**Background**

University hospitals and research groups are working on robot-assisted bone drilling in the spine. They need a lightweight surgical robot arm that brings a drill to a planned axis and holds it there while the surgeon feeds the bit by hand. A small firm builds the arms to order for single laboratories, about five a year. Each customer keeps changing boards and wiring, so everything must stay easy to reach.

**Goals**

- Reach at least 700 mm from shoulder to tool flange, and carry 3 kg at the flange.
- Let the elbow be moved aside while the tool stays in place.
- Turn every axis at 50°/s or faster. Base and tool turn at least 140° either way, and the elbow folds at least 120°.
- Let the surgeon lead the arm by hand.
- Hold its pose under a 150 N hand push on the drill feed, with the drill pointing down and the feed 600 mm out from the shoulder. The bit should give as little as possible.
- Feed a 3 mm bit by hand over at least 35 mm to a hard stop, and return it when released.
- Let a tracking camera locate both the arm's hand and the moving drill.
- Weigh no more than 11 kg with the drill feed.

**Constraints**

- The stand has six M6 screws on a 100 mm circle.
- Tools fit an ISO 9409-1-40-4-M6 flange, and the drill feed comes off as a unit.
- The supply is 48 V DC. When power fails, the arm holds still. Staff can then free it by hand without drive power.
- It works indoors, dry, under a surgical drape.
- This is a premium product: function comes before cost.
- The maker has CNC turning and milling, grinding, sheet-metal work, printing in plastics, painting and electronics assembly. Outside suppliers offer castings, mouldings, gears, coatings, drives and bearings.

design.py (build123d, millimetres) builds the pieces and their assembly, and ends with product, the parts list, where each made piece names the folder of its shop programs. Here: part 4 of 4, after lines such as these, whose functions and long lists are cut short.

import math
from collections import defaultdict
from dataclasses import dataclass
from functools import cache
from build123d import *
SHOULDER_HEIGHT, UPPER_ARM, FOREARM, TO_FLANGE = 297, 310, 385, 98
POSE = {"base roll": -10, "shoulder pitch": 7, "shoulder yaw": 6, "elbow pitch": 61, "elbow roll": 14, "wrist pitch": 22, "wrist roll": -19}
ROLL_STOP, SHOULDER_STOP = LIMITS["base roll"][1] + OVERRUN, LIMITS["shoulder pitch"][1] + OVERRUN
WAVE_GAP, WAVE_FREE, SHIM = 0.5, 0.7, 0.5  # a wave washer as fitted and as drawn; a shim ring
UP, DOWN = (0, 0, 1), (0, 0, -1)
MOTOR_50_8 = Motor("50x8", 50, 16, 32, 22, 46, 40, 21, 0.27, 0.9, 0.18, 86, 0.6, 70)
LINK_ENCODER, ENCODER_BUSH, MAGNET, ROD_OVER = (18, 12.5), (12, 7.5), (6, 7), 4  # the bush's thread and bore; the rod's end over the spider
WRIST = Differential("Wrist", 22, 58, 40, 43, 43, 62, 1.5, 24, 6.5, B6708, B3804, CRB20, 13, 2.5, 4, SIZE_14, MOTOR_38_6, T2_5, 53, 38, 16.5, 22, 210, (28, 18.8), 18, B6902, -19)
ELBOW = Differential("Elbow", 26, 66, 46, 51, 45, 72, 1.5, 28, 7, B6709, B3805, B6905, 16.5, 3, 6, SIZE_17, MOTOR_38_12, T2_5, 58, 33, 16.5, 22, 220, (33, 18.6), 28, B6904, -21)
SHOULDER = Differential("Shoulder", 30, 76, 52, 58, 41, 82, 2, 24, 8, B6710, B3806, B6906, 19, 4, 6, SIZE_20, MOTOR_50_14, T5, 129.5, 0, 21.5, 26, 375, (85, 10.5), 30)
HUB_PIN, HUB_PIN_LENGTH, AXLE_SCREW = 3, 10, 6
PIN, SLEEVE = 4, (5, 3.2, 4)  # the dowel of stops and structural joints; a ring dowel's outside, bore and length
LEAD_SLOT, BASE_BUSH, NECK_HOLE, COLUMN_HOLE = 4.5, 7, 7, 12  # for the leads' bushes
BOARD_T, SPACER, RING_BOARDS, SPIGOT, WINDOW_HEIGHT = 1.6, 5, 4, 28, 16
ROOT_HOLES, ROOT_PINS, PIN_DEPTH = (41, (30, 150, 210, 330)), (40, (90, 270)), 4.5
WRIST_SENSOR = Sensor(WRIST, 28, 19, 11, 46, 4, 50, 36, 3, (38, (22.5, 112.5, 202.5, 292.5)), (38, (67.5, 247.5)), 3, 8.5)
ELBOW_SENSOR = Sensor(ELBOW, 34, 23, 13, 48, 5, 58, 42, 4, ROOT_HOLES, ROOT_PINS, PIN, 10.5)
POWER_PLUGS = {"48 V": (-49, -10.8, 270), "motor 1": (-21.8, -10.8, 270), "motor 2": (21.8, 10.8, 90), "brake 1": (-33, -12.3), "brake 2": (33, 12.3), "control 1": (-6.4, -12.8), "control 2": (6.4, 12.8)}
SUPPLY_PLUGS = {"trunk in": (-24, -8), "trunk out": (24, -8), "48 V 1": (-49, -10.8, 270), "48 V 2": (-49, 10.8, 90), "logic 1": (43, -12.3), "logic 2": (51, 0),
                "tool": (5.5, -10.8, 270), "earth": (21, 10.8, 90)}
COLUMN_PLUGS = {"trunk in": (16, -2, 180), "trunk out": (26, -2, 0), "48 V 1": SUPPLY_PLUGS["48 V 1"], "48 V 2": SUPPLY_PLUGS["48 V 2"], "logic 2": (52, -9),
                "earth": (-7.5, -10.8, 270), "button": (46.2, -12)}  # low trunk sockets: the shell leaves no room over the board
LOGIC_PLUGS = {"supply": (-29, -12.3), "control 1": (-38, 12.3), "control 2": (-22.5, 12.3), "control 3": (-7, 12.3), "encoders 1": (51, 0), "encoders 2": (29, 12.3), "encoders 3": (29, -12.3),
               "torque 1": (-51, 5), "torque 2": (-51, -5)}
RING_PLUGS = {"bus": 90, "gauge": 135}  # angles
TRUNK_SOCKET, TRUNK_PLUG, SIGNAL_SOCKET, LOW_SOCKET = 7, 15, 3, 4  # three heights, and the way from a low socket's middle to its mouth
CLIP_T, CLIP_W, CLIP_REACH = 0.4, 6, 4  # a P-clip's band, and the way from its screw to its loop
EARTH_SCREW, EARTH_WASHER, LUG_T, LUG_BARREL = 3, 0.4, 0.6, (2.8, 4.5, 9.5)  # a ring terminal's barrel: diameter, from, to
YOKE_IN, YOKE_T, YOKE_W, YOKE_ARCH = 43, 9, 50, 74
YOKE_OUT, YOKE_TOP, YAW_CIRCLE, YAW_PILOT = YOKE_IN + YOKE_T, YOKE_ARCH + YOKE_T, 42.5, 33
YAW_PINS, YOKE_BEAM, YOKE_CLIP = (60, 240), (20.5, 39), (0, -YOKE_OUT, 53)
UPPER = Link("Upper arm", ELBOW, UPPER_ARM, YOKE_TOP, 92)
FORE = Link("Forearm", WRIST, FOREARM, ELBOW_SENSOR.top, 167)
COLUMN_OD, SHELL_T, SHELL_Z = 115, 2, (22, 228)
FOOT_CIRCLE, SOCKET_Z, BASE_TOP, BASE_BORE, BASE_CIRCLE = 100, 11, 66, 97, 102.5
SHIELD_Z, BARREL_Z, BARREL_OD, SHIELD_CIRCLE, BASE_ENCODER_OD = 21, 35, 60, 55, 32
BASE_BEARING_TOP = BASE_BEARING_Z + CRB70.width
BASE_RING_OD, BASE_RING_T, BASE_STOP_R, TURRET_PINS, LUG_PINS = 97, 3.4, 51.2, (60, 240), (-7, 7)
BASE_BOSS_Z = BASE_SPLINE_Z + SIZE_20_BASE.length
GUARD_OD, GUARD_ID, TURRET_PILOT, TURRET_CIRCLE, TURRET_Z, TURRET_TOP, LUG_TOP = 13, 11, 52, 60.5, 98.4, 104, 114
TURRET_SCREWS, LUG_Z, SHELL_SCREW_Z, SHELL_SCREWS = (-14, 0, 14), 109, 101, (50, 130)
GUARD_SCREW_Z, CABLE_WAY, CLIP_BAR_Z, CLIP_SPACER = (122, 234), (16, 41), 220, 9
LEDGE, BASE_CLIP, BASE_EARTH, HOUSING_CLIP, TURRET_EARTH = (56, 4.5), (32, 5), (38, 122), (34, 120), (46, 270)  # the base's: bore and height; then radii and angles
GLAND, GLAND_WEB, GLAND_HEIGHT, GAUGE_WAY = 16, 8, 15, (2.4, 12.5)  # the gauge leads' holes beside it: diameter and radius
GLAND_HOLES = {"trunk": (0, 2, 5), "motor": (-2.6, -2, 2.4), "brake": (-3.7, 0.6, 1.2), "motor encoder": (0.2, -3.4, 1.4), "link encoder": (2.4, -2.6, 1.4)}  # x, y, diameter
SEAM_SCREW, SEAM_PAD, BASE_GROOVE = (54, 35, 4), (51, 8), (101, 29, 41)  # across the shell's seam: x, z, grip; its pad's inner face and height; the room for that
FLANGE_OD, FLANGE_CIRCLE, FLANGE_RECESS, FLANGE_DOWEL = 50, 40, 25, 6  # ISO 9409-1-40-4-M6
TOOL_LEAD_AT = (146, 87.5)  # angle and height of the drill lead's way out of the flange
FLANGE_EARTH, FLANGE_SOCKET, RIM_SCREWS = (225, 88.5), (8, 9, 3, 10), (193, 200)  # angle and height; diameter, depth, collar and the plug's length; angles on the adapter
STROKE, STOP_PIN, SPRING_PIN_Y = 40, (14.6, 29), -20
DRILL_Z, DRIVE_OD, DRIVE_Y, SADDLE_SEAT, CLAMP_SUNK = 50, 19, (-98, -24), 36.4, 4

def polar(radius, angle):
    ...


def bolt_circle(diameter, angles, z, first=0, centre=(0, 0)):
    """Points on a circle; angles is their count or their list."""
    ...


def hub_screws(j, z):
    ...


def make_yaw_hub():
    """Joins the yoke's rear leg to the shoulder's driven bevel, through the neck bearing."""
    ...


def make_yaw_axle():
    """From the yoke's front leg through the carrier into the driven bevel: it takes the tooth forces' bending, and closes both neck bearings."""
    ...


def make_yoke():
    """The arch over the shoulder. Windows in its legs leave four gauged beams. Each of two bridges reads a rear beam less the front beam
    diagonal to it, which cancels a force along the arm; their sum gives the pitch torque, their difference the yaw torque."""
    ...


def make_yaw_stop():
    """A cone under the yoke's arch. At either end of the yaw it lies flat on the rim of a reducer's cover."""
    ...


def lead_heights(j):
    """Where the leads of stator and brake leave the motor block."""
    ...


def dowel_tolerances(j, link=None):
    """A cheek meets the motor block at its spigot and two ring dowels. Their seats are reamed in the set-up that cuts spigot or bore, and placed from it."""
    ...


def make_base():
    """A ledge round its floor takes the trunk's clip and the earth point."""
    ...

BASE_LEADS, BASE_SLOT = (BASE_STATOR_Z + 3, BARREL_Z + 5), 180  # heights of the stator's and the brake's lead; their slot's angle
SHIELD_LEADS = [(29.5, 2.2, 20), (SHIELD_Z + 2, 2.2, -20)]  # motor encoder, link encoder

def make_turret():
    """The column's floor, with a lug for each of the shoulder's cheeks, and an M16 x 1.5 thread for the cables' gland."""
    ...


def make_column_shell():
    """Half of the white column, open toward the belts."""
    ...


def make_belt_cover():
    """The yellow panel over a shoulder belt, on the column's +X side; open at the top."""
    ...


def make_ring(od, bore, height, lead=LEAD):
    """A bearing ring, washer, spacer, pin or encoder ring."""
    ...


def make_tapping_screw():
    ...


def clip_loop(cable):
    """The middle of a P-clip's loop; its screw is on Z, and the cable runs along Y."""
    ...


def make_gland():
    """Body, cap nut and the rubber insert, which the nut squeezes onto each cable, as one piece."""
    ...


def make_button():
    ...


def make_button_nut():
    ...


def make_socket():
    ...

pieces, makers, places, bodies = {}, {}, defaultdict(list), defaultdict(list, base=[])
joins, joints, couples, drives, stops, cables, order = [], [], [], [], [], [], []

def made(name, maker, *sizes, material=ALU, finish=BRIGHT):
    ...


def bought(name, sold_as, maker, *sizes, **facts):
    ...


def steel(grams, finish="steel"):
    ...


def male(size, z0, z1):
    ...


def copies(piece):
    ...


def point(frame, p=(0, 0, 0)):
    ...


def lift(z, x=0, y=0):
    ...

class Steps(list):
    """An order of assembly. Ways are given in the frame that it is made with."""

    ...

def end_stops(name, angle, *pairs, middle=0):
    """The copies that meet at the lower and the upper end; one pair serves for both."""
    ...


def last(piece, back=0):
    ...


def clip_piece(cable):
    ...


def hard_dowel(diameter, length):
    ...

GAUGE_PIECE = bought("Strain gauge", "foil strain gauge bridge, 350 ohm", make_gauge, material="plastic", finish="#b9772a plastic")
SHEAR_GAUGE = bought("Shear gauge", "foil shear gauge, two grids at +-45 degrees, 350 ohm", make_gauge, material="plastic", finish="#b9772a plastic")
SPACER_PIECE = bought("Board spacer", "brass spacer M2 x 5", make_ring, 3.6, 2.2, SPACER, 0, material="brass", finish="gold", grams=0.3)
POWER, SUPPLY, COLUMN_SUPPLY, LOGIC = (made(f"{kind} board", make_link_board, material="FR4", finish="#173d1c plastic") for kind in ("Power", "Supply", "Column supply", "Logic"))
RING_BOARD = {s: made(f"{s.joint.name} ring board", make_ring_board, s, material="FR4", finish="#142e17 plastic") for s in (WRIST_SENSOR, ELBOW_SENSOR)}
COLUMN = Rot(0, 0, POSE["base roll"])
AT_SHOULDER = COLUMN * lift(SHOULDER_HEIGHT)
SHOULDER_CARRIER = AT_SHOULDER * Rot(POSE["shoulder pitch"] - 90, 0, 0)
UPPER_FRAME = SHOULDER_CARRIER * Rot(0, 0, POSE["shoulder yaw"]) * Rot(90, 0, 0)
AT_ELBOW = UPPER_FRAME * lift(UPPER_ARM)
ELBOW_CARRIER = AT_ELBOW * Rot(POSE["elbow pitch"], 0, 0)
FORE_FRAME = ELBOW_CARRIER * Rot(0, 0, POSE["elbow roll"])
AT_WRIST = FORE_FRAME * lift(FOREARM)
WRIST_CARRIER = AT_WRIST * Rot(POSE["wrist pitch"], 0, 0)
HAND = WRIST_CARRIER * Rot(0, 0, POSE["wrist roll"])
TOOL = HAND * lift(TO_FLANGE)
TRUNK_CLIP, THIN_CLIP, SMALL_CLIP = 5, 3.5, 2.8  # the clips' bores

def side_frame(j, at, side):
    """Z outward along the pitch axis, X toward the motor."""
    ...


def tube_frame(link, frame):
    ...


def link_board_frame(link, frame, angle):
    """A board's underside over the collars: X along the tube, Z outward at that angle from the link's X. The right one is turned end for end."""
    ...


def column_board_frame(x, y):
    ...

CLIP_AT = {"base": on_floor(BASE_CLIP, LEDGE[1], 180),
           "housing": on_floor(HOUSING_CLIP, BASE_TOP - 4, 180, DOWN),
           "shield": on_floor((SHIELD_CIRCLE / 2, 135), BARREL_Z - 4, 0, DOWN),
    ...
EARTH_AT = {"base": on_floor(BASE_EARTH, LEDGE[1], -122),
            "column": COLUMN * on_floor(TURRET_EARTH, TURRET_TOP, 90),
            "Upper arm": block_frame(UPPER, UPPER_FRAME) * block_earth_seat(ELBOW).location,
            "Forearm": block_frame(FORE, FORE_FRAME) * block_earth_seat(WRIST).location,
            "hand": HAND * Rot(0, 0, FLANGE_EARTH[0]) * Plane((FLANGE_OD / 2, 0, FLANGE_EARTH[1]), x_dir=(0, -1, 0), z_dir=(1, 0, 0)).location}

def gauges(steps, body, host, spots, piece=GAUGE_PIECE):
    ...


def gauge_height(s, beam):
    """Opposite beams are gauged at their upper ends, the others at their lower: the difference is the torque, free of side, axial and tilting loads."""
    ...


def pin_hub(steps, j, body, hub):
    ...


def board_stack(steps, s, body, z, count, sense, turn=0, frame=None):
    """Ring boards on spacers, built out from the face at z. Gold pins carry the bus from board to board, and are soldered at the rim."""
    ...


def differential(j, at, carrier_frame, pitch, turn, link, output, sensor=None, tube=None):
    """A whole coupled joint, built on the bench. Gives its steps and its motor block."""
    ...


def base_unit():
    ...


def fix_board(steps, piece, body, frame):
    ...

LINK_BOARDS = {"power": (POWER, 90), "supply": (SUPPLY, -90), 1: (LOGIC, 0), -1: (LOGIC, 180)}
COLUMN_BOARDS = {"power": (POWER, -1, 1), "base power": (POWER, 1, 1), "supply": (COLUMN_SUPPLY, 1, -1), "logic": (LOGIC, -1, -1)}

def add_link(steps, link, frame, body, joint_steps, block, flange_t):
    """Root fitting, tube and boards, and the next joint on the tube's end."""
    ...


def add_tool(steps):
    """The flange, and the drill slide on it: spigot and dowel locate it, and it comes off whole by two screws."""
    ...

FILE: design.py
def release_button(steps):
    """In the top of the column's shell: it opens the brakes of shoulder and axis 1."""
    button = bought("Release button", "sealed momentary push button M12 x 1, with a two-core lead", make_button, material="plastic", finish="#161616 plastic", grams=3, threads=male(COLUMN_HOLE, 0, -8))
    nut = bought("Button nut", "panel nut M12 x 1", make_button_nut, material="brass", finish="nickel", grams=1, threads=[{**male(COLUMN_HOLE, 0, 2)[0], "male": False}])
    steps.fit(button, "column", Pos(*CABLE_WAY, SHELL_Z[1]), UP, 15)
    steps.fit(nut, "column", Pos(*CABLE_WAY, SHELL_Z[1] - SHELL_T - 2), DOWN, 10)


def assemble():
    """The whole arm, from the base outward."""
    steps = Steps(COLUMN)
    steps.fit(made("Base", make_base, finish="white paint"), "base", Pos(), frame=Pos())
    steps.fit(bought("Base socket", "circular hybrid socket M12 x 1: 48 V 16 A, auxiliary 48 V, earth, stop loop, data pair", make_socket, **steel(18, "chrome"), threads=male(12, 0, -14)),
              "base", Pos(0, COLUMN_OD / 2 - 1.5, SOCKET_Z) * Rot(-90, 0, 0), (0, 1, 0), frame=Pos())
    steps.clip("base", TRUNK_CLIP, CLIP_AT["base"], LEDGE[1])
    steps.earth("base", "base", LEDGE[1])
    steps.group("axis 1", base_unit(), travel=80)
    steps.screws("base", bolt_circle(BASE_CIRCLE, 8, BASE_TOP + 4, 22.5), UP, 3, 4, 6, frame=Pos())
    turret = steps.fit(made("Turret", make_turret), "column", Pos())
    steps.dowels(turret, "column", PIN, 16, bolt_circle(TURRET_CIRCLE, TURRET_PINS, TURRET_TOP))
    steps.dowels(turret, "column", PIN, 10, [(0, BASE_STOP_R, TURRET_TOP)])
    end_stops("base roll", ROLL_STOP, (last(hard_dowel(PIN, 10)), last("Base bearing ring")))
    steps.screws("column", bolt_circle(TURRET_CIRCLE, 6, TURRET_TOP - 4.2, 30), UP, 4, TURRET_TOP - 4.2 - BASE_BEARING_TOP, 8.2)
    steps.fit(bought("Cable gland", "cable gland M16 x 1.5, short, with a five-hole insert", make_gland, material="brass", finish="nickel", grams=16, threads=male(GLAND, 0, -GLAND_WEB)), "column", lift(TURRET_TOP))
    for p in bolt_circle(2 * GAUGE_WAY[1], 2, TURRET_TOP):
        steps.bush(turret, "column", GAUGE_WAY[0], p, UP, length=GLAND_WEB)
    board_stack(steps, WRIST_SENSOR, "column", TURRET_TOP, 1, 1, 180)

    shoulder, _ = differential(SHOULDER, AT_SHOULDER, SHOULDER_CARRIER, "shoulder pitch", "shoulder yaw", "column", "upper arm")
    steps.group("shoulder", shoulder)
    for x in (1, -1):
        steps.dowels(turret, "column", PIN, 12, [(x * SHOULDER.cheek1, y, LUG_Z) for y in LUG_PINS], (x, 0, 0))
        steps.screws("column", [(x * SHOULDER.cheek1, y, LUG_Z) for y in TURRET_SCREWS], (x, 0, 0), 4, 6, 8)
    for piece, x, y in COLUMN_BOARDS.values():
        fix_board(steps, piece, "column", column_board_frame(x, y))
    steps.earth("column", "column")
    clip = CLIP_AT["column"]
    steps.fit(bought("Clip spacer", f"brass spacer M2.5 x {CLIP_SPACER}", make_ring, 5, 2.7, CLIP_SPACER, 0, material="brass", finish="gold", grams=1), "column", lift(-CLIP_SPACER), UP, 10, frame=clip)
    steps.fit(clip_piece(TRUNK_CLIP), "column", Pos(), UP, 10, frame=clip)
    steps.screws("column", [(0, 0, 2 * CLIP_T)], UP, 2.5, CLIP_SPACER + 2 * CLIP_T, 4.5, frame=clip)

    unit = Steps(UPPER_FRAME)
    yoke = unit.fit(made("Yoke", make_yoke), "upper arm", Pos())
    gauges(unit, "upper arm", yoke, [((x * YOKE_BEAM[0], y * YOKE_OUT, YOKE_BEAM[1]), (0, y, 0), (1, 0, 0)) for x in (1, -1) for y in (1, -1)])
    cone = unit.fit(made("Yaw stop", make_yaw_stop), "upper arm", Pos(), DOWN, 20, (yoke, "press"))
    end_stops("shoulder yaw", SHOULDER_STOP, *((cone, last("Shoulder reducer cover", back)) for back in (0, 1)))
    unit.dowels(yoke, "upper arm", PIN, 8, bolt_circle(*ROOT_PINS, YOKE_TOP + 4))
    unit.clip("upper arm", TRUNK_CLIP, CLIP_AT["yoke"])
    steps.group("yoke", unit, travel=120, frame=UPPER_FRAME)
    j, rear, front = SHOULDER, UPPER_FRAME * Rot(-90, 0, 0), UPPER_FRAME * Rot(90, 0, 0)
    unit = Steps(rear)
    pin_hub(unit, j, "upper arm", unit.fit(made("Yaw hub", make_yaw_hub), "upper arm", Pos()))
    steps.group("yaw hub", unit, frame=rear)
    steps.screws("upper arm", hub_screws(j, j.hub_seat), UP, j.hub_screw, j.hub_seat - j.hub_top, 5.5, frame=rear)
    steps.dowels(yoke, "upper arm", PIN, 12, bolt_circle(YAW_CIRCLE, YAW_PINS, YOKE_OUT + 4), frame=rear)
    # The shim is chosen to take the end play out of the neck bearings.
    steps.fit(bought("Shim ring", f"shim ring DIN 988 20 x 28 x {SHIM}", make_ring, 28, 20, SHIM, 0, **steel(1.2)), "upper arm", lift(-j.floor), UP, 90, frame=front)
    steps.fit(made("Yaw axle", make_yaw_axle), "upper arm", Pos(), UP, 90, frame=front)
    steps.screws("upper arm", [(0, 0, j.hub_seat)], UP, AXLE_SCREW, j.hub_seat - j.floor + SHIM, 9, frame=rear)
    for frame in (rear, front):
        steps.screws("upper arm", bolt_circle(YAW_CIRCLE, 6, YOKE_OUT + 4, 30), UP, 3, 4, 6, frame=frame)
    board_stack(steps, WRIST_SENSOR, "upper arm", YOKE_OUT + 4, 2, 1, 180, rear)

    add_link(steps, UPPER, UPPER_FRAME, "upper arm", *differential(ELBOW, AT_ELBOW, ELBOW_CARRIER, "elbow pitch", "elbow roll", "upper arm", "forearm", ELBOW_SENSOR, UPPER), YOKE_T)
    add_link(steps, FORE, FORE_FRAME, "forearm", *differential(WRIST, AT_WRIST, WRIST_CARRIER, "wrist pitch", "wrist roll", "forearm", "hand", WRIST_SENSOR, FORE), ELBOW_SENSOR.flange_t)

    for turn in (0, 180):
        frame, piece = COLUMN * Rot(0, 0, turn), made("Column shell", make_column_shell, material="PA12", finish="white paint")
        if turn:
            shell = steps.fit(piece, "column", Pos(), (0, 1, 0), 70, frame=frame)
        else:
            unit = Steps(frame)
            unit.fit(piece, "column", Pos())
            release_button(unit)
            steps.group("shell with button", unit, (0, 1, 0), 70, frame)
        for angle in SHELL_SCREWS:
            steps.screws("column", [(*polar(COLUMN_OD / 2, angle), SHELL_SCREW_Z)], (*polar(1, angle), 0), 3, SHELL_T + 0.2, 6, True, frame)
    for turn in (0, 180):
        x, z, grip = SEAM_SCREW
        piece = bought("Tapping screw 2.2x9.5", "TAPPING 2.2x9.5", make_tapping_screw, finish="zinc steel")
        steps.fit(piece, "column", Pos(x, grip, z) * Rot(-90, 0, 0), (0, 1, 0), 35, frame=COLUMN * Rot(0, 0, turn))
    for side in (1, -1):
        steps.bush(shell, "column", COLUMN_HOLE, (side * CABLE_WAY[0], -CABLE_WAY[1], SHELL_Z[1]), UP)
    for turn in (0, 180):
        frame = COLUMN * Rot(0, 0, turn)
        steps.fit(made("Belt cover", make_belt_cover, material="PA12", finish="#e09a28 paint"), "column", Pos(), (1, 0, 0), frame=frame)
        steps.screws("column", [(SHOULDER.cheek1 + 5, 0, z) for z in GUARD_SCREW_Z], (1, 0, 0), 3, 5, 5, frame=frame)
    tool = add_tool(steps)
    order.extend(steps)
    return tool


# ---------------------------------------------------------------- cables
TRUNK, MOTOR_LEAD, FEED_LEAD, DRILL_LEAD = (5, "black rubber"), (2.4, "black rubber"), (2.4, "#7a2420 rubber"), (2, "black rubber")
BRAKE_LEAD, JUMPER, SENSOR_LEAD, GAUGE_LEAD = (1.2, "#7a2420 rubber"), (1.4, "black rubber"), (1.4, "white rubber"), (0.5, "white rubber")
EARTH_LEAD, BUTTON_LEAD = (1.8, "#8fae2a rubber"), (1.2, "white rubber")
PLUGS = {POWER: POWER_PLUGS, SUPPLY: SUPPLY_PLUGS, COLUMN_SUPPLY: COLUMN_PLUGS, LOGIC: LOGIC_PLUGS}


def run(body, frame, *corners):
    return [(body, Vector(point(frame, corner))) for corner in corners]


def lead(kind, *runs):
    """A cable along its corners, which are rounded as widely as their legs allow."""
    on, corners = zip(*[corner for part in runs for corner in part])
    legs = [b - a for a, b in zip(corners, corners[1:])]
    turns = [0, *(math.tan(math.radians(a.get_angle(b)) / 2) for a, b in zip(legs, legs[1:])), 0]
    radii = [leg.length / max(a + b, 1e-3) for leg, a, b in zip(legs, turns, turns[1:])]
    through = [(on[0], corners[0], legs[0])]
    for k in range(1, len(legs)):
        reach = min(radii[k - 1], radii[k]) * turns[k]
        through += [(on[k], corners[k] + leg.normalized() * reach * sense, leg) for leg, sense in ((legs[k - 1], -1), (legs[k], 1))]
    through.append((on[-1], corners[-1], legs[-1]))
    kept = [a for k, a in enumerate(through) if k == 0 or (a[1] - through[k - 1][1]).length > 0.3]
    cables.append({"d": kind[0], "finish": kind[1], "through": [[body, [round(v, 2) for v in at], [round(v, 4) for v in leg.normalized()]] for body, at, leg in kept]})


def socket(body, frame, board, name):
    """A lead's last corner, in front of its plug, and its end in the socket."""
    (x, y, *facing), trunk = PLUGS[board][name], name.startswith("trunk")
    if facing:
        front = ((7, 4.5), (0, 2.7)) if trunk else ((8, 1.4), (0, 1.4))  # the trunk's cores fan out of its jacket into the plug
        return run(body, frame, *[Vector(x, y, BOARD_T + z) + polar(LOW_SOCKET + r, *facing) for r, z in front])
    return run(body, frame, *[(x, y, BOARD_T + z) for z in ((TRUNK_PLUG + 16, TRUNK_SOCKET) if trunk else (SIGNAL_SOCKET + 5, SIGNAL_SOCKET))])


def link_socket(link, frame, slot, name):
    board, angle = LINK_BOARDS[slot]
    return socket(link.name.lower(), link_board_frame(link, frame, angle), board, name)


def column_socket(slot, name):
    board, x, y = COLUMN_BOARDS[slot]
    return socket("column", column_board_frame(x, y), board, name)


def ring_socket(s, name, z, turn=0):
    """A point in front of a socket, and its mouth, on a ring board whose underside is at z."""
    mouth = (s.board + s.cage + 1) / 4 + 3
    return [(*polar(r, RING_PLUGS[name] + turn), z + BOARD_T + SIGNAL_SOCKET / 2) for r in (s.board / 2 + (3 if name == "bus" else 0.3), mouth)]


def through_clip(body, name, bore, reach, across=0):
    """The corners before a clip, in it and behind it."""
    x, _, z = clip_loop(bore)
    return run(body, CLIP_AT[name], *[(x + across, y, z) for y in (reach[0], 0, reach[1])])


def earth_end(body, name):
    """A lead's last corner, and its end in a ring terminal."""
    od, _, mouth = LUG_BARREL
    return run(body, EARTH_AT[name], *[(x, 0, EARTH_WASHER + od / 2 + 0.1) for x in (mouth + 6, mouth)])


def round_about(radius, start, end, z0, z1, last_radius=None):
    count = max(1, math.ceil(abs(end - start) / 45))
    return [(*polar(radius + ((last_radius or radius) - radius) * k / count, start + (end - start) * k / count), z0 + (z1 - z0) * k / count) for k in range(count + 1)]


def wire_link(link, frame, at):
    """The leads of the link's two drives, and the jumpers between its boards."""
    j, body, c = link.joint, link.name.lower(), link.joint.centres
    boards, block = tube_frame(link, frame) * lift(link.boards_at), tube_frame(link, frame) * lift(link.span)

    def plug(slot, name):
        return link_socket(link, frame, slot, name)

    def along(*corners):
        return run(body, boards, *corners)

    for side, k in ((1, 2), (-1, 1)):
        cheek, (stator, brake), slot = side_frame(j, at, side), lead_heights(j), j.cheek0 + 1.25
        lead(MOTOR_LEAD, run(body, cheek, (c + j.motor.od / 2, 0, stator), (c + 34, 0, stator)), along((22, 17, 34) if side == 1 else (-24, 21, 38)), plug("power", f"motor {k}"))
        lead(BRAKE_LEAD, run(body, cheek, (c + j.motor.brake_od / 2, 0, brake), (c + 30, 0, brake)), along((20, 24, 48) if side == 1 else (-25, 31, 38)), plug("power", f"brake {k}"))
        lead(SENSOR_LEAD, run(body, cheek, (c + 10.5, 0, slot + 0.5), (c + 16, 0, slot), (c + 33, 0, slot)), along((23, 8, 34) if side == 1 else (-31, 7, 63)), plug(side, "encoders 2" if side == 1 else "encoders 1"))
        top, outward = j.cover1 + j.spider_height + 4, side * (link.block_turn - 8)
        lead(SENSOR_LEAD, run(body, cheek, (*polar(LINK_ENCODER[0] / 2, -outward), top), (*polar(38, -outward), top)), run(body, block, (side * 36, -24, -18)),
             along((35, -17, 41) if side == 1 else (-25, 3, 51)), plug(side, "encoders 3"))
        lead(JUMPER, plug("power", f"control {k}")[::-1], along((27, 27, 3) if side == 1 else (-27, 27, -7)), plug(side, "control 3"))
    lead(JUMPER, plug("supply", "logic 1")[::-1], along((27, -27, 37)), plug(1, "supply"))
    lead(JUMPER, plug("supply", "logic 2")[::-1], along((-13, -29, 15), (-27, -12, -13)), plug(-1, "supply"))
    lead(FEED_LEAD, plug("supply", "48 V 2")[::-1], along((-22, -13, -58), (-23, 9, -55)), plug("power", "48 V"))
    lead(EARTH_LEAD, plug("supply", "earth")[::-1], along((-24, -24, 44) if link is UPPER else (-24, -25, 42)), earth_end(body, link.name))


def wire_sensor(s, body, frame):
    """Each gauge has a ring board of its own. Gives the bus socket of the lowest."""
    levels, out = [s.flange0 - k * (BOARD_T + SPACER) for k in range(RING_BOARDS, 0, -1)], s.board / 2 + 1.5
    for k, (level, start, end) in enumerate(((levels[2], 98, 120), (levels[1], 160, 150), (levels[3], 245, 150), (levels[0], 8, 120))):
        beam, z, (_, mouth) = frame * Rot(0, 0, 90 * k), gauge_height(s, k) + 1.2, ring_socket(s, "gauge", level)
        lead(GAUGE_LEAD, run(body, beam, (s.window / 2 - 0.6, s.wall, z), (s.window / 2 - 1, s.cage / 2, z), (s.window / 2 - 1, out - 0.5, z)),
             run(body, frame, *round_about(out + 0.5 * k + 0.5, start, end, z, mouth[2] + 1.5 * (k == 0))[k == 1:], (*polar(out + 0.5, RING_PLUGS["gauge"]), mouth[2]), mouth))
    return ring_socket(s, "bus", levels[0])


def wire_base():
    """Axis 1's leads and the trunk are each held by a clip in the base and by the gland in the turret. Between the two they lie in a loose coil,
    which winds and unwinds with the column, and rise through the cable guard."""
    def fixed(*corners):
        return run("base", Pos(), *corners)

    def inside(*corners):
        return run("column", COLUMN, *corners)

    def rising(kind, name, coil, floor, bend, *rest):
        x, y, _ = GLAND_HOLES[name]
        lead(kind, coil, inside((x, y, floor), (x, y, SHIELD_Z + 1), (x, y, TURRET_TOP + GLAND_HEIGHT), (x, y, TURRET_TOP + GLAND_HEIGHT + bend)), *rest)

    (stator, brake), m = BASE_LEADS, MOTOR_50_8
    rising(MOTOR_LEAD, "motor", fixed(*((*polar(r, BASE_SLOT), stator) for r in (m.od / 2, BARREL_OD / 2, 44)), (-45, 21, 40)) + through_clip("base", "housing", THIN_CLIP, (8, -8), -0.55)
           + fixed(*round_about(46, 75, -440, 55, 20, 42), (27, -14, 10)), 11, 9, inside((-5, 15, 129)), column_socket("base power", "motor 1"))
    rising(BRAKE_LEAD, "brake", fixed(*((*polar(r, BASE_SLOT), brake) for r in (m.brake_od / 2, BARREL_OD / 2, 36)), (-34, 17, 54)) + through_clip("base", "housing", THIN_CLIP, (7, -7), 1.15)
           + fixed(*round_about(41, 75, -480, 52, 16, 37), (-25, -8, 14)), 14, 5, inside((-8, 12, 128), (0, 29, 126), (-2, 38, 126)), column_socket("base power", "brake 1"))
    for name, (z, _, angle), start, across, turn, *corners in (
            ("motor encoder", SHIELD_LEADS[0], 14.5, -0.7, (25, 585), (5, -19, 128), (-1, -34, 124), (-16, -40, 182)),
            ("link encoder", SHIELD_LEADS[1], BASE_ENCODER_OD / 2, 0.7, (28, 630), (-2, -17, 133), (0, -32, 141), (0, -38, 170))):
        coil = (fixed((*polar(start, angle), z), (*polar(18, angle), z), *round_about(24.5, angle, 95, z, 27.5 + across, 23.6 + across)) + through_clip("base", "shield", SMALL_CLIP, (5, -5), across)
                + fixed(*round_about(turn[0], 180, turn[1], 26.5, 17), (-3, -16, 13) if angle > 0 else (8, -42, -4)))
        rising(SENSOR_LEAD, name, coil, 14, 6 + 3 * (angle < 0), inside(*corners), column_socket("logic", "encoders 3"))
    coil = (fixed((0, 42, SOCKET_Z), (0, 26, SOCKET_Z), (36, 25, 9)) + through_clip("base", "base", TRUNK_CLIP, (-4, 12))
            + fixed(*round_about(42, -50, -140, 7.5, 7.5), (-26, -7, 24), (-81, 100, 6)))
    rising(TRUNK, "trunk", coil, 4.7, 17, inside((7, -21, 134), (-13, -51, 134), (17, -47, 157)), column_socket("supply", "trunk in"))
    lead(EARTH_LEAD, fixed((-4.4, 42, SOCKET_Z - 1.5)), earth_end("base", "base"))
    lead(EARTH_LEAD, column_socket("supply", "earth")[::-1], inside((40, -36, 135), (32, -42, 110)), earth_end("column", "column"))

    s, z = WRIST_SENSOR, TURRET_TOP + SPACER
    lead(SENSOR_LEAD, inside(*ring_socket(s, "bus", z, 180)[::-1], (-3, -33, 110), (-8, -40, 109)), column_socket("logic", "torque 2"))
    for side in (1, -1):
        x, (_, mouth) = side * GAUGE_WAY[1], ring_socket(s, "gauge", z, 180)
        lead(GAUGE_LEAD, inside((side * 21, 0, BASE_BOSS_Z + 6.6), (side * 16, 0, BASE_BOSS_Z + 7), (x, 0, BASE_BOSS_Z + 7), (x, 0, 106.5), (x, -12, 106.5),
                                (6 + side * 8, -17, 106.5), (19 + side / 2, -21, 106.5), (19 + side / 2, -20, mouth[2]), mouth))

def wire_column():
    def inside(*corners):
        return run("column", COLUMN, *corners)

    j, top = SHOULDER, SHELL_Z[1] - SHELL_T
    for side, k in ((1, 2), (-1, 1)):
        cheek, c, (stator, brake) = side_frame(j, AT_SHOULDER, side), j.centres, lead_heights(j)
        lead(MOTOR_LEAD, run("column", cheek, (c - j.motor.od / 2, 0, stator), (c - 47, 0, stator)),
             inside(*(((9, 24, 208), (-4, 35, 208), (2, 33, 192)) if side == 1 else ((-35, 22, 206), (-38, 34, 209), (-42, 32, 153)))), column_socket("power", f"motor {k}"))
        lead(BRAKE_LEAD, run("column", cheek, (c - j.motor.brake_od / 2, 0, brake), (c - 43, 0, brake)),
             inside(*(((23, 20, 217), (3, 37, 219), (-3, 38, 202)) if side == 1 else ((-39, 22, 213), (-39, 34, 215), (-28, 38, 158)))), column_socket("power", f"brake {k}"))
        slot, encoders = j.cheek0 + 1.25, column_socket("logic", "encoders 1" if side == 1 else "encoders 2")
        lead(SENSOR_LEAD, run("column", cheek, (c - 10.5, 0, slot + 1.5), (c - 13, 0, slot), (c - 29, 0, slot), (c - 38, 0, slot - 4)),
             inside(*(((33, -5, 213), (-2, -33, 215), (-15, -39, 200)) if side == 1 else ((-39, -9, 214), (-40, -23, 214), (-35, -39, 215), (-35, -39, 199)))), encoders)
        end, (u, v) = j.cover1 + j.spider_height + 4, CABLE_WAY
        lead(SENSOR_LEAD, inside((side * end, -LINK_ENCODER[0] / 2, SHOULDER_HEIGHT), (side * end, -36, SHOULDER_HEIGHT - 4), (side * 55, -44, 250), (side * (u + 3), -v - 2, 242), (side * (u + 3), -v - 2, top - 6),
                                 *(((12, -52, 205), (-8, -43, 214)) if side == 1 else ((-28, -41, 201),))), encoders)
    lead(JUMPER, column_socket("supply", "logic 2")[::-1], inside((28, -40, 205), (10, -41, 188), (-5, -40, 144)), column_socket("logic", "supply"))
    for k, slot, name, *corners in ((1, "power", "control 1", (-40, -39, 111), (-41, -28, 128), (-39, 22, 132), (-42, 36, 131), (-27, 43, 144)),
                                    (2, "power", "control 2", (-37, -40, 130), (-38, -27, 131), (-38, 28, 134), (-38, 40, 136), (-21, 41, 155)),
                                    (3, "base power", "control 1", (-38, -39, 144), (-37, -25, 139), (-37, 26, 138), (-41, 42, 145), (-14, 46, 152))):
        lead(JUMPER, column_socket("logic", f"control {k}")[::-1], inside(*corners), column_socket(slot, name))
    lead(FEED_LEAD, column_socket("supply", "48 V 1")[::-1], inside((42, -30, 132), (34, 2, 125), (47, 48, 129), (12, 46, 126), (-2, 42, 120)), column_socket("base power", "48 V"))
    lead(FEED_LEAD, column_socket("supply", "48 V 2")[::-1], inside((-10, -39, 116), (-33, -39, 116), (-39, -32, 126), (-36, 2, 127), (-42, 31, 129)), column_socket("power", "48 V"))
    lead(BUTTON_LEAD, inside((CABLE_WAY[0], CABLE_WAY[1] - COLUMN_HOLE / 2, top - 3), (CABLE_WAY[0], 22, top - 3), (38, -2, 211), (38, -26, 211), (40, -38, 207)), column_socket("supply", "button"))


def wire_trunk():
    """From clip to clip, each loop is long enough for its joint's whole range."""
    upper = tube_frame(UPPER, UPPER_FRAME)
    lead(TRUNK, column_socket("supply", "trunk out")[::-1], through_clip("column", "column", TRUNK_CLIP, (9, -26)), run("column", COLUMN, (15, -73, 246), (15, -73, 205), (-17, -76, 205), (-13, -78, 283)),
         through_clip("upper arm", "yoke", TRUNK_CLIP, (14, -16)), link_socket(UPPER, UPPER_FRAME, "supply", "trunk in"))
    lead(TRUNK, link_socket(UPPER, UPPER_FRAME, "supply", "trunk out")[::-1], run("upper arm", upper, (-32, -35, 144), (-37, 22, 135), (-22, 46, 102), (-2, 48, 130)),
         through_clip("upper arm", "Upper arm", TRUNK_CLIP, (10, -8)), run("upper arm", AT_ELBOW, (-4, 82, -41), (-25, 87, -6), (-19, 35, 18)), run("elbow carrier", ELBOW_CARRIER, (15, 37, -2)),
         through_clip("elbow carrier", "elbow", TRUNK_CLIP, (-18, 18)), run("forearm", FORE_FRAME, (-48, 42, 41), (-71, 20, 73), (-21, 30, 102)),
         through_clip("forearm", "tube", TRUNK_CLIP, (12, -12)), run("forearm", FORE_FRAME, (4, -44, 169), (-11, -53, 196)), link_socket(FORE, FORE_FRAME, "supply", "trunk in"))


def wire_shoulder_sensor():
    s, hub, upper = WRIST_SENSOR, UPPER_FRAME * Rot(-90, 0, 0), tube_frame(UPPER, UPPER_FRAME)
    levels = [YOKE_OUT + 4 + SPACER + k * (SPACER + BOARD_T) for k in range(2)]
    lead(SENSOR_LEAD, run("upper arm", hub, *ring_socket(s, "bus", levels[0], 180)[::-1]), run("upper arm", UPPER_FRAME, (-5, 56, 72), (-18, 36, 92)), run("upper arm", upper, (-29, 8, 30)),
         link_socket(UPPER, UPPER_FRAME, -1, "torque 1"))
    (x, z), skin, edge = YOKE_BEAM, YOKE_OUT + 0.6, YOKE_W / 2 + 0.5
    for side, level in zip((-1, 1), levels):
        front, mouth = ring_socket(s, "gauge", level, 180)
        down = run("upper arm", UPPER_FRAME, (10 + side * 12, YOKE_OUT + 7, 28 + 3 * (side < 0))) + run("upper arm", hub, (front[0] + 1.5, front[1] - 1.5, front[2]), mouth)
        lead(GAUGE_LEAD, run("upper arm", UPPER_FRAME, (side * x, skin, z), (side * x, skin, z - 7)), down)
        lead(GAUGE_LEAD, run("upper arm", UPPER_FRAME, (-side * x, -skin, z), (-side * x, -skin, z + 5), (-side * (edge + 0.5), -skin, z + 10), (-side * edge, 4 - skin, z + 17), (-side * edge, 4 - skin, YOKE_TOP - 2),
                             (-side * edge, skin - 4, YOKE_TOP - 2), (-side * edge, skin - 4, z + 17), (-side * (edge + 0.5), skin + 1, z + 10)), down)


def wire_hand():
    """The wrist sensor's lead and the drill's go side by side through the hollow neck, round the barrel to its clip, and in a loop to the forearm's."""
    s, fore = WRIST_SENSOR, tube_frame(FORE, FORE_FRAME)

    def to_forearm(x, *loop):
        wrap = [(x - 2.4 * k, *polar(WRIST.barrel / 2 + 2.5, angle)[::-1]) for k, angle in enumerate((164, 132))]
        return (run("hand", HAND, (x, 0, WRIST.hub_seat)) + run("wrist carrier", WRIST_CARRIER, (x, -1, -15), (x, -1, wrap[0][2]), *wrap)
                + through_clip("wrist carrier", "wrist", THIN_CLIP, (9, -10), x * 0.7) + run("forearm", AT_WRIST, *loop) + through_clip("forearm", "Forearm", THIN_CLIP, (-6, 8), x * 0.7))

    front, mouth = wire_sensor(s, "hand", HAND)
    z = s.window_z + 0.2
    lead(SENSOR_LEAD, run("hand", HAND, mouth, (0, front[1] + 1, front[2]), (0, front[1] + 1, z), (1.2, 0, z)), to_forearm(1.2, (14, 25, 20), (13, 40, -19), (-28, 55, -31), (-11, 76, -46)),
         run("forearm", fore, (14, 42, 220), (32, 16, 240)), link_socket(FORE, FORE_FRAME, 1, "torque 1"))
    angle, z = TOOL_LEAD_AT
    lead(DRILL_LEAD, run("slide", TOOL, (0, DRIVE_Y[1], DRILL_Z), (0, DRIVE_Y[1] + 7, DRILL_Z), (-22, -12, 39)), run("hand", TOOL, (-22, 40, 36), (-40, 42, 8)),
         run("hand", HAND, *[(*polar(r, angle), z) for r in (48, FLANGE_OD / 2 + sum(FLANGE_SOCKET[2:]))]))
    lead(DRILL_LEAD, run("hand", HAND, *[(*polar(r, angle), z) for r in (FLANGE_OD / 2 - FLANGE_SOCKET[1], 8, 1.2)]), to_forearm(-1.2, (16, 21, 27), (21, 36, -6), (-22, 57, -37), (-13, 66, -42)),
         run("forearm", fore, (2, 36, 227), (27, 29, 221), (25, -1, 186)), link_socket(FORE, FORE_FRAME, "supply", "tool"))
    lead(EARTH_LEAD, run("hand", HAND, (*polar(27.2, angle + 11), z), (*polar(34, angle + 28), z)), earth_end("hand", "hand"))  # from the tag on the socket's collar


def wire():
    wire_base()
    wire_column()
    wire_link(UPPER, UPPER_FRAME, AT_ELBOW)
    wire_link(FORE, FORE_FRAME, AT_WRIST)
    wire_trunk()
    wire_shoulder_sensor()
    wire_hand()
    front, mouth = wire_sensor(ELBOW_SENSOR, "forearm", FORE_FRAME)
    lead(SENSOR_LEAD, run("forearm", FORE_FRAME, mouth, (0, front[1] + 3, front[2]), *round_about(35, 55, 10, mouth[2], 68), (34, -17, 73), (22, -42, 84), (15, -52, 126), (10, -42, 176)),
         run("forearm", tube_frame(FORE, FORE_FRAME), (-7, -12, 95), (-28, -5, 108)), link_socket(FORE, FORE_FRAME, -1, "torque 2"))


if __name__ == "__main__":
    tool = assemble()
    wire()
    assembly = Compound(children=[
        *copies("Strain gauge"),  # Strain gauge
        *copies("Shear gauge"),  # Shear gauge
        *copies("Board spacer"),  # Board spacer
        *copies("Power board"),  # Power board
        *copies("Supply board"),  # Supply board
        *copies("Column supply board"),  # Column supply board
        *copies("Logic board"),  # Logic board
        *copies("Wrist ring board"),  # Wrist ring board
        *copies("Elbow ring board"),  # Elbow ring board
        *copies("Base"),  # Base
        *copies("Base socket"),  # Base socket
        *copies("Cable clip 5"),  # Cable clip 5
        *copies("Earth washer"),  # Earth washer
        *copies("Earth lug"),  # Earth lug
        *copies("Gear housing"),  # Gear housing
        *copies("Bearing 6704 outer"),  # Bearing 6704 outer
        *copies("Bearing 6704 inner"),  # Bearing 6704 inner
        *copies("Stator 50x8"),  # Stator 50x8
        *copies("Rotor 50x8"),  # Rotor 50x8
        *copies("Hollow shaft"),  # Hollow shaft
        *copies("Brake 46x21"),  # Brake 46x21
        *copies("Brake disc 46x21"),  # Brake disc 46x21
        *copies("Encoder head 32x21"),  # Encoder head 32x21
        *copies("Encoder ring 32x21"),  # Encoder ring 32x21
        *copies("End shield"),  # End shield
        *copies("Wave washer 6704"),  # Wave washer 6704
        *copies("Cable clip 2.8"),  # Cable clip 2.8
        *copies("Cable clip 3.5"),  # Cable clip 3.5
        *copies("Cable bush 7x2"),  # Cable bush 7x2
        *copies("Flexspline 20 hollow"),  # Flexspline 20 hollow
        *copies("Circular spline 20 hollow"),  # Circular spline 20 hollow
        *copies("Wave generator 20 hollow"),  # Wave generator 20 hollow
        *copies("Base torque sensor"),  # Base torque sensor
        *copies("Bearing CRB70 outer"),  # Bearing CRB70 outer
        *copies("Bearing CRB70 inner"),  # Bearing CRB70 inner
        *copies("Cable guard"),  # Cable guard
        *copies("Encoder head 32x13"),  # Encoder head 32x13
        *copies("Encoder ring 32x13"),  # Encoder ring 32x13
        *copies("Cable bush 11x2"),  # Cable bush 11x2
        *copies("Base bearing ring"),  # Base bearing ring
        *copies("Turret"),  # Turret
        *copies("Hard dowel 4x16"),  # Hard dowel 4x16
        *copies("Hard dowel 4x10"),  # Hard dowel 4x10
        *copies("Cable gland"),  # Cable gland
        *copies("Cable bush 2.4x8"),  # Cable bush 2.4x8
        *copies("Shoulder carrier"),  # Shoulder carrier
        *copies("Shoulder driven bevel"),  # Shoulder driven bevel
        *copies("Mesh shim 30"),  # Mesh shim 30
        *copies("Bearing 6906 outer"),  # Bearing 6906 outer
        *copies("Bearing 6906 inner"),  # Bearing 6906 inner
        *copies("Shoulder trunnion"),  # Shoulder trunnion
        *copies("Bearing 3806 outer"),  # Bearing 3806 outer
        *copies("Bearing 3806 inner"),  # Bearing 3806 inner
        *copies("Shoulder side bevel"),  # Shoulder side bevel
        *copies("Dowel 3x55"),  # Dowel 3x55
        *copies("Bearing 6710 outer"),  # Bearing 6710 outer
        *copies("Bearing 6710 inner"),  # Bearing 6710 inner
        *copies("Shoulder motor block"),  # Shoulder motor block
        *copies("Ring dowel"),  # Ring dowel
        *copies("Wave washer 686"),  # Wave washer 686
        *copies("Stator 50x14"),  # Stator 50x14
        *copies("Rotor 50x14"),  # Rotor 50x14
        *copies("Shoulder motor shaft"),  # Shoulder motor shaft
        *copies("Bearing 686 outer"),  # Bearing 686 outer
        *copies("Bearing 686 inner"),  # Bearing 686 inner
        *copies("Brake 46x13"),  # Brake 46x13
        *copies("Brake disc 46x13"),  # Brake disc 46x13
        *copies("Encoder head 24x13"),  # Encoder head 24x13
        *copies("Encoder ring 24x13"),  # Encoder ring 24x13
        *copies("Shoulder cheek"),  # Shoulder cheek
        *copies("Bearing 6801 outer"),  # Bearing 6801 outer
        *copies("Bearing 6801 inner"),  # Bearing 6801 inner
        *copies("Cable bush 4.5x2.5"),  # Cable bush 4.5x2.5
        *copies("Stop sleeve"),  # Stop sleeve
        *copies("Hard dowel 10x95"),  # Hard dowel 10x95
        *copies("Board bar"),  # Board bar
        *copies("Flexspline 20"),  # Flexspline 20
        *copies("Circular spline 20"),  # Circular spline 20
        *copies("Wave generator 20"),  # Wave generator 20
        *copies("Shoulder reducer cover"),  # Shoulder reducer cover
        *copies("Bearing 3801 outer"),  # Bearing 3801 outer
        *copies("Bearing 3801 inner"),  # Bearing 3801 inner
        *copies("Retaining ring"),  # Retaining ring
        *copies("Shoulder input shaft"),  # Shoulder input shaft
        *copies("Hard dowel 2.5x6"),  # Hard dowel 2.5x6
        *copies("Pulley spacer 3.2"),  # Pulley spacer 3.2
        *copies("Motor pulley T5"),  # Motor pulley T5
        *copies("Input pulley T5"),  # Input pulley T5
        *copies("Shoulder belt"),  # Shoulder belt
        *copies("Pulley rim T5"),  # Pulley rim T5
        *copies("Shoulder idler post"),  # Shoulder idler post
        *copies("Bearing 6903 outer"),  # Bearing 6903 outer
        *copies("Bearing 6903 inner"),  # Bearing 6903 inner
        *copies("Link encoder rotor"),  # Link encoder rotor
        *copies("Shoulder spider"),  # Shoulder spider
        *copies("Link encoder"),  # Link encoder
        *copies("Hard dowel 4x12"),  # Hard dowel 4x12
        *copies("Board pad"),  # Board pad
        *copies("Clip spacer"),  # Clip spacer
        *copies("Yoke"),  # Yoke
        *copies("Yaw stop"),  # Yaw stop
        *copies("Hard dowel 4x8"),  # Hard dowel 4x8
        *copies("Yaw hub"),  # Yaw hub
        *copies("Hard dowel 3x10"),  # Hard dowel 3x10
        *copies("Shim ring"),  # Shim ring
        *copies("Yaw axle"),  # Yaw axle
        *copies("Bus pin 10"),  # Bus pin 10
        *copies("Elbow carrier"),  # Elbow carrier
        *copies("Elbow driven bevel"),  # Elbow driven bevel
        *copies("Mesh shim 25"),  # Mesh shim 25
        *copies("Bearing 6905 outer"),  # Bearing 6905 outer
        *copies("Bearing 6905 inner"),  # Bearing 6905 inner
        *copies("Elbow neck ring"),  # Elbow neck ring
        *copies("Elbow tail shaft"),  # Elbow tail shaft
        *copies("Bearing 6904 outer"),  # Bearing 6904 outer
        *copies("Bearing 6904 inner"),  # Bearing 6904 inner
        *copies("Elbow torque sensor"),  # Elbow torque sensor
        *copies("Bus pin 23"),  # Bus pin 23
        *copies("Elbow trunnion"),  # Elbow trunnion
        *copies("Hard dowel 4x6"),  # Hard dowel 4x6
        *copies("Bearing 3805 outer"),  # Bearing 3805 outer
        *copies("Bearing 3805 inner"),  # Bearing 3805 inner
        *copies("Elbow side bevel"),  # Elbow side bevel
        *copies("Dowel 3x50"),  # Dowel 3x50
        *copies("Bearing 6709 outer"),  # Bearing 6709 outer
        *copies("Bearing 6709 inner"),  # Bearing 6709 inner
        *copies("Elbow motor block"),  # Elbow motor block
        *copies("Stator 38x12"),  # Stator 38x12
        *copies("Rotor 38x12"),  # Rotor 38x12
        *copies("Elbow motor shaft"),  # Elbow motor shaft
        *copies("Brake 36x13 twin"),  # Brake 36x13 twin
        *copies("Brake disc 36x13 twin"),  # Brake disc 36x13 twin
        *copies("Elbow cheek"),  # Elbow cheek
        *copies("Cable bush 4.5x2"),  # Cable bush 4.5x2
        *copies("Flexspline 17"),  # Flexspline 17
        *copies("Circular spline 17"),  # Circular spline 17
        *copies("Wave generator 17"),  # Wave generator 17
        *copies("Elbow reducer cover"),  # Elbow reducer cover
        *copies("Elbow input shaft"),  # Elbow input shaft
        *copies("Pulley spacer 1.2"),  # Pulley spacer 1.2
        *copies("Motor pulley T2.5"),  # Motor pulley T2.5
        *copies("Input pulley T2.5"),  # Input pulley T2.5
        *copies("Elbow belt"),  # Elbow belt
        *copies("Pulley rim T2.5"),  # Pulley rim T2.5
        *copies("Elbow idler post"),  # Elbow idler post
        *copies("Bearing 688 outer"),  # Bearing 688 outer
        *copies("Bearing 688 inner"),  # Bearing 688 inner
        *copies("Washer M3"),  # Washer M3
        *copies("Elbow spider"),  # Elbow spider
        *copies("Upper arm root"),  # Upper arm root
        *copies("Upper arm tube"),  # Upper arm tube
        *copies("Board collar"),  # Board collar
        *copies("Hard dowel 5x30"),  # Hard dowel 5x30
        *copies("Wrist carrier"),  # Wrist carrier
        *copies("Wrist driven bevel"),  # Wrist driven bevel
        *copies("Mesh shim 20"),  # Mesh shim 20
        *copies("Bearing CRB20 outer"),  # Bearing CRB20 outer
        *copies("Bearing CRB20 inner"),  # Bearing CRB20 inner
        *copies("Wrist neck ring"),  # Wrist neck ring
        *copies("Wrist tail shaft"),  # Wrist tail shaft
        *copies("Bearing 6902 outer"),  # Bearing 6902 outer
        *copies("Bearing 6902 inner"),  # Bearing 6902 inner
        *copies("Wrist torque sensor"),  # Wrist torque sensor
        *copies("Hard dowel 3x8"),  # Hard dowel 3x8
        *copies("Wrist trunnion"),  # Wrist trunnion
        *copies("Hard dowel 3x6"),  # Hard dowel 3x6
        *copies("Bearing 3804 outer"),  # Bearing 3804 outer
        *copies("Bearing 3804 inner"),  # Bearing 3804 inner
        *copies("Wrist side bevel"),  # Wrist side bevel
        *copies("Dowel 3x45"),  # Dowel 3x45
        *copies("Bearing 6708 outer"),  # Bearing 6708 outer
        *copies("Bearing 6708 inner"),  # Bearing 6708 inner
        *copies("Wrist motor block"),  # Wrist motor block
        *copies("Stator 38x6"),  # Stator 38x6
        *copies("Rotor 38x6"),  # Rotor 38x6
        *copies("Wrist motor shaft"),  # Wrist motor shaft
        *copies("Brake 36x13"),  # Brake 36x13
        *copies("Brake disc 36x13"),  # Brake disc 36x13
        *copies("Wrist cheek"),  # Wrist cheek
        *copies("Flexspline 14"),  # Flexspline 14
        *copies("Circular spline 14"),  # Circular spline 14
        *copies("Wave generator 14"),  # Wave generator 14
        *copies("Wrist reducer cover"),  # Wrist reducer cover
        *copies("Wrist input shaft"),  # Wrist input shaft
        *copies("Wrist belt"),  # Wrist belt
        *copies("Wrist idler post"),  # Wrist idler post
        *copies("Wrist spider"),  # Wrist spider
        *copies("Forearm root"),  # Forearm root
        *copies("Forearm tube"),  # Forearm tube
        *copies("Column shell"),  # Column shell
        *copies("Release button"),  # Release button
        *copies("Button nut"),  # Button nut
        *copies("Cable bush 12x2"),  # Cable bush 12x2
        *copies("Belt cover"),  # Belt cover
        *copies("Tool flange"),  # Tool flange
        *copies("Flange socket"),  # Flange socket
        *copies("Dowel 6x10"),  # Dowel 6x10
        *copies("Adapter"),  # Adapter
        *copies("Hard dowel 3x22"),  # Hard dowel 3x22
        *copies("Hard dowel 4x26"),  # Hard dowel 4x26
        *copies("Rail"),  # Rail
        *copies("Slide buffer"),  # Slide buffer
        *copies("Slide bar"),  # Slide bar
        *copies("Hard dowel 2x12"),  # Hard dowel 2x12
        *copies("Stop block"),  # Stop block
        *copies("Stud M5x16"),  # Stud M5x16
        *copies("Feed handle"),  # Feed handle
        *copies("Saddle"),  # Saddle
        *copies("Drill drive"),  # Drill drive
        *copies("Drill spindle"),  # Drill spindle
        *copies("Drill collet"),  # Drill collet
        *copies("Clamp cap"),  # Clamp cap
        *copies("Drill bit"),  # Drill bit
        *copies("Small post"),  # Small post
        *copies("Hard dowel 2x16"),  # Hard dowel 2x16
        *copies("Small star"),  # Small star
        *copies("Marker M3x3"),  # Marker M3x3
        *copies("Roller stud"),  # Roller stud
        *copies("Roller"),  # Roller
        *copies("Roller inner ring"),  # Roller inner ring
        *copies("Roller spacer"),  # Roller spacer
        *copies("Spring seat"),  # Spring seat
        *copies("Return spring"),  # Return spring
        *copies("Star post"),  # Star post
        *copies("Hard dowel 2x8"),  # Hard dowel 2x8
        *copies("Marker star"),  # Marker star
        *copies("Marker M3x5"),  # Marker M3x5
        *copies("Drill plug"),  # Drill plug
        *copies("Screw M2.5x5"),  # Screw M2.5x5
        *copies("Screw M3x5"),  # Screw M3x5
        *copies("Screw M2x10"),  # Screw M2x10
        *copies("Screw M2.5x8"),  # Screw M2.5x8
        *copies("Screw M3x10"),  # Screw M3x10
        *copies("Screw M4x8"),  # Screw M4x8
        *copies("Screw M2.5x6"),  # Screw M2.5x6
        *copies("Screw M4x14"),  # Screw M4x14
        *copies("Flat screw M3x8"),  # Flat screw M3x8
        *copies("Screw M2x8"),  # Screw M2x8
        *copies("Screw M3x14"),  # Screw M3x14
        *copies("Screw M3x12"),  # Screw M3x12
        *copies("Screw M2x6"),  # Screw M2x6
        *copies("Screw M1.6x4"),  # Screw M1.6x4
        *copies("Screw M2.5x20"),  # Screw M2.5x20
        *copies("Screw M3x6"),  # Screw M3x6
        *copies("Screw M2.5x14"),  # Screw M2.5x14
        *copies("Screw M4x16"),  # Screw M4x16
        *copies("Screw M6x30"),  # Screw M6x30
        *copies("Screw M2x16"),  # Screw M2x16
        *copies("Screw M10x45"),  # Screw M10x45
        *copies("Screw M2x30"),  # Screw M2x30
        *copies("Screw M3x20"),  # Screw M3x20
        *copies("Screw M2.5x18"),  # Screw M2.5x18
        *copies("Screw M2.5x30"),  # Screw M2.5x30
        *copies("Screw M3x8"),  # Screw M3x8
        *copies("Screw M3x18"),  # Screw M3x18
        *copies("Screw M4x10"),  # Screw M4x10
        *copies("Screw M2.5x4"),  # Screw M2.5x4
        *copies("Tapping screw 2.2x9.5"),  # Tapping screw 2.2x9.5
        *copies("Screw M2x4"),  # Screw M2x4
        *copies("Flat screw M3x10"),  # Flat screw M3x10
        *copies("Screw M2x5"),  # Screw M2x5
        *copies("Screw M5x22"),  # Screw M5x22
        *copies("Flat screw M4x14"),  # Flat screw M4x14
        *copies("Screw M6x10"),  # Screw M6x10
    ])

    product = {
        "name": "KineMedic seven-axis lightweight surgical arm with drill slide",
        "yearly": 5,
        "pieces": pieces,
        "bodies": bodies,
        "joins": joins,
        "joints": joints,
        "couples": couples,
        "drives": drives,
        "stops": stops,
        "tolerances": dowel_tolerances(SHOULDER) | dowel_tolerances(ELBOW, UPPER) | dowel_tolerances(WRIST, FORE),
        **tool,
        # Rails. 48 V, 8 A, and 16 A for seconds: from the cabinet, through its slow 8 A fuse and the contactor that the stop button opens, to the base socket,
        #   and by the trunk to the supply boards of column, upper arm and forearm. Each fuses its power boards at 5 A, slow; each of those makes 12 V, 0.1 A for its gates.
        # Auxiliary 48 V, 1 A: from the cabinet ahead of the contactor, backed by its battery, by a core of its own. From it each supply board makes 5 V, 1 A for its
        #   logic boards; these make 3.3 V, 0.4 A for chips, encoders and gauges. So all sensors and the data link stay alive after a stop or a power failure.
        # The trunk has four cores of 0.5 mm2 for 48 V and its return, five of 0.14 mm2 for the auxiliary supply, the data pair and the stop loop, and a braid of 0.75 mm2.
        # Protective earth: the braid, on a pin of its own in every trunk socket. Green-yellow leads bond base, column, upper arm and forearm, each at its own screw;
        #   a core of the drill's lead bonds the flange and, by the earth contact of the flange's socket, the drive's case.
        # Motors (3.6 to 7.8 A peak): a bridge of 8 A peak on the power board, by a black lead. Right motors take channel 2, left motors
        #   channel 1, axis 1 channel 1 of the column's second power board. An overcurrent latches the bridge off and is reported to the logic board.
        # Brakes (48 V, 63 mA): the switch of the same channel, behind a 250 mA fuse, by a thin red lead. They close without power.
        # Hand release: while the button on a link's supply board, or on top of the column, is held, the auxiliary supply opens that joint's brakes;
        #   the bridges and the drill stay dead. Relays on the power boards first short the motors' windings, and only then pass the brakes their current.
        # Drill (48 V, 1.5 A): the tool socket of the forearm's supply board, behind its 2 A fuse. Its own driver listens on the data pair,
        #   by which the controller blocks it wherever the push would ask more than 114 Nm of the shoulder's sets.
        # Motor and link encoders: the encoder sockets of the logic board on their side (the column has one), by white leads.
        # Strain gauges: a ring board each (axis 1's two share one, as do two and two of the yoke's). The boards of a stack have an address each
        #   and share their bus pins; a white lead joins the lowest to a logic board's torque socket.
        # Stop button: at the desk. It opens the contactor, which cuts all drives and the drill. Both channels of its loop also run in the trunk
        #   to every logic board, which shuts its bridges and brakes.
        # Trunk, feed, earth and motor plugs latch in their sockets. Motor and brake leads drop into open slots with their plugs on; those that pass the gland
        #   or the wrist's neck get their plugs' housings afterwards. Each lead is drawn as one round cable, without its plug
        "cables": cables,
        "order": order,
        "show": [
            {"move": {"base roll": 30, "shoulder pitch": -22, "shoulder yaw": -18, "elbow pitch": -20, "elbow roll": 45, "wrist pitch": 40, "wrist roll": -60}, "seconds": 1.6},
            {"move": {"base roll": -15, "shoulder pitch": 14, "shoulder yaw": 8, "elbow pitch": 12, "elbow roll": -20, "wrist pitch": -26, "wrist roll": 12}, "seconds": 1.8},
            {"move": {"feed": STROKE, "drill": 1440}, "seconds": 1.2, "steady": True},
            {"move": {"feed": 0, "drill": 2160}, "seconds": 0.6, "steady": True},
            {"move": {name: 0 for name in POSE}, "seconds": 1.2},
        ],
        "stands": False,
        "mounted": ["Base-1"],
        "spec": {"grams": 11000, "volts": 48, "loads": [{"on": "Tool flange-1", "newtons": 30, "way": [0, 0, -1]}, {"joint": "feed", "newtons": 150}],
                 "mates": [["Base-1", f"PCD {FOOT_CIRCLE}"], ["Tool flange-1", f"PCD {FLANGE_CIRCLE}"]]},
    }
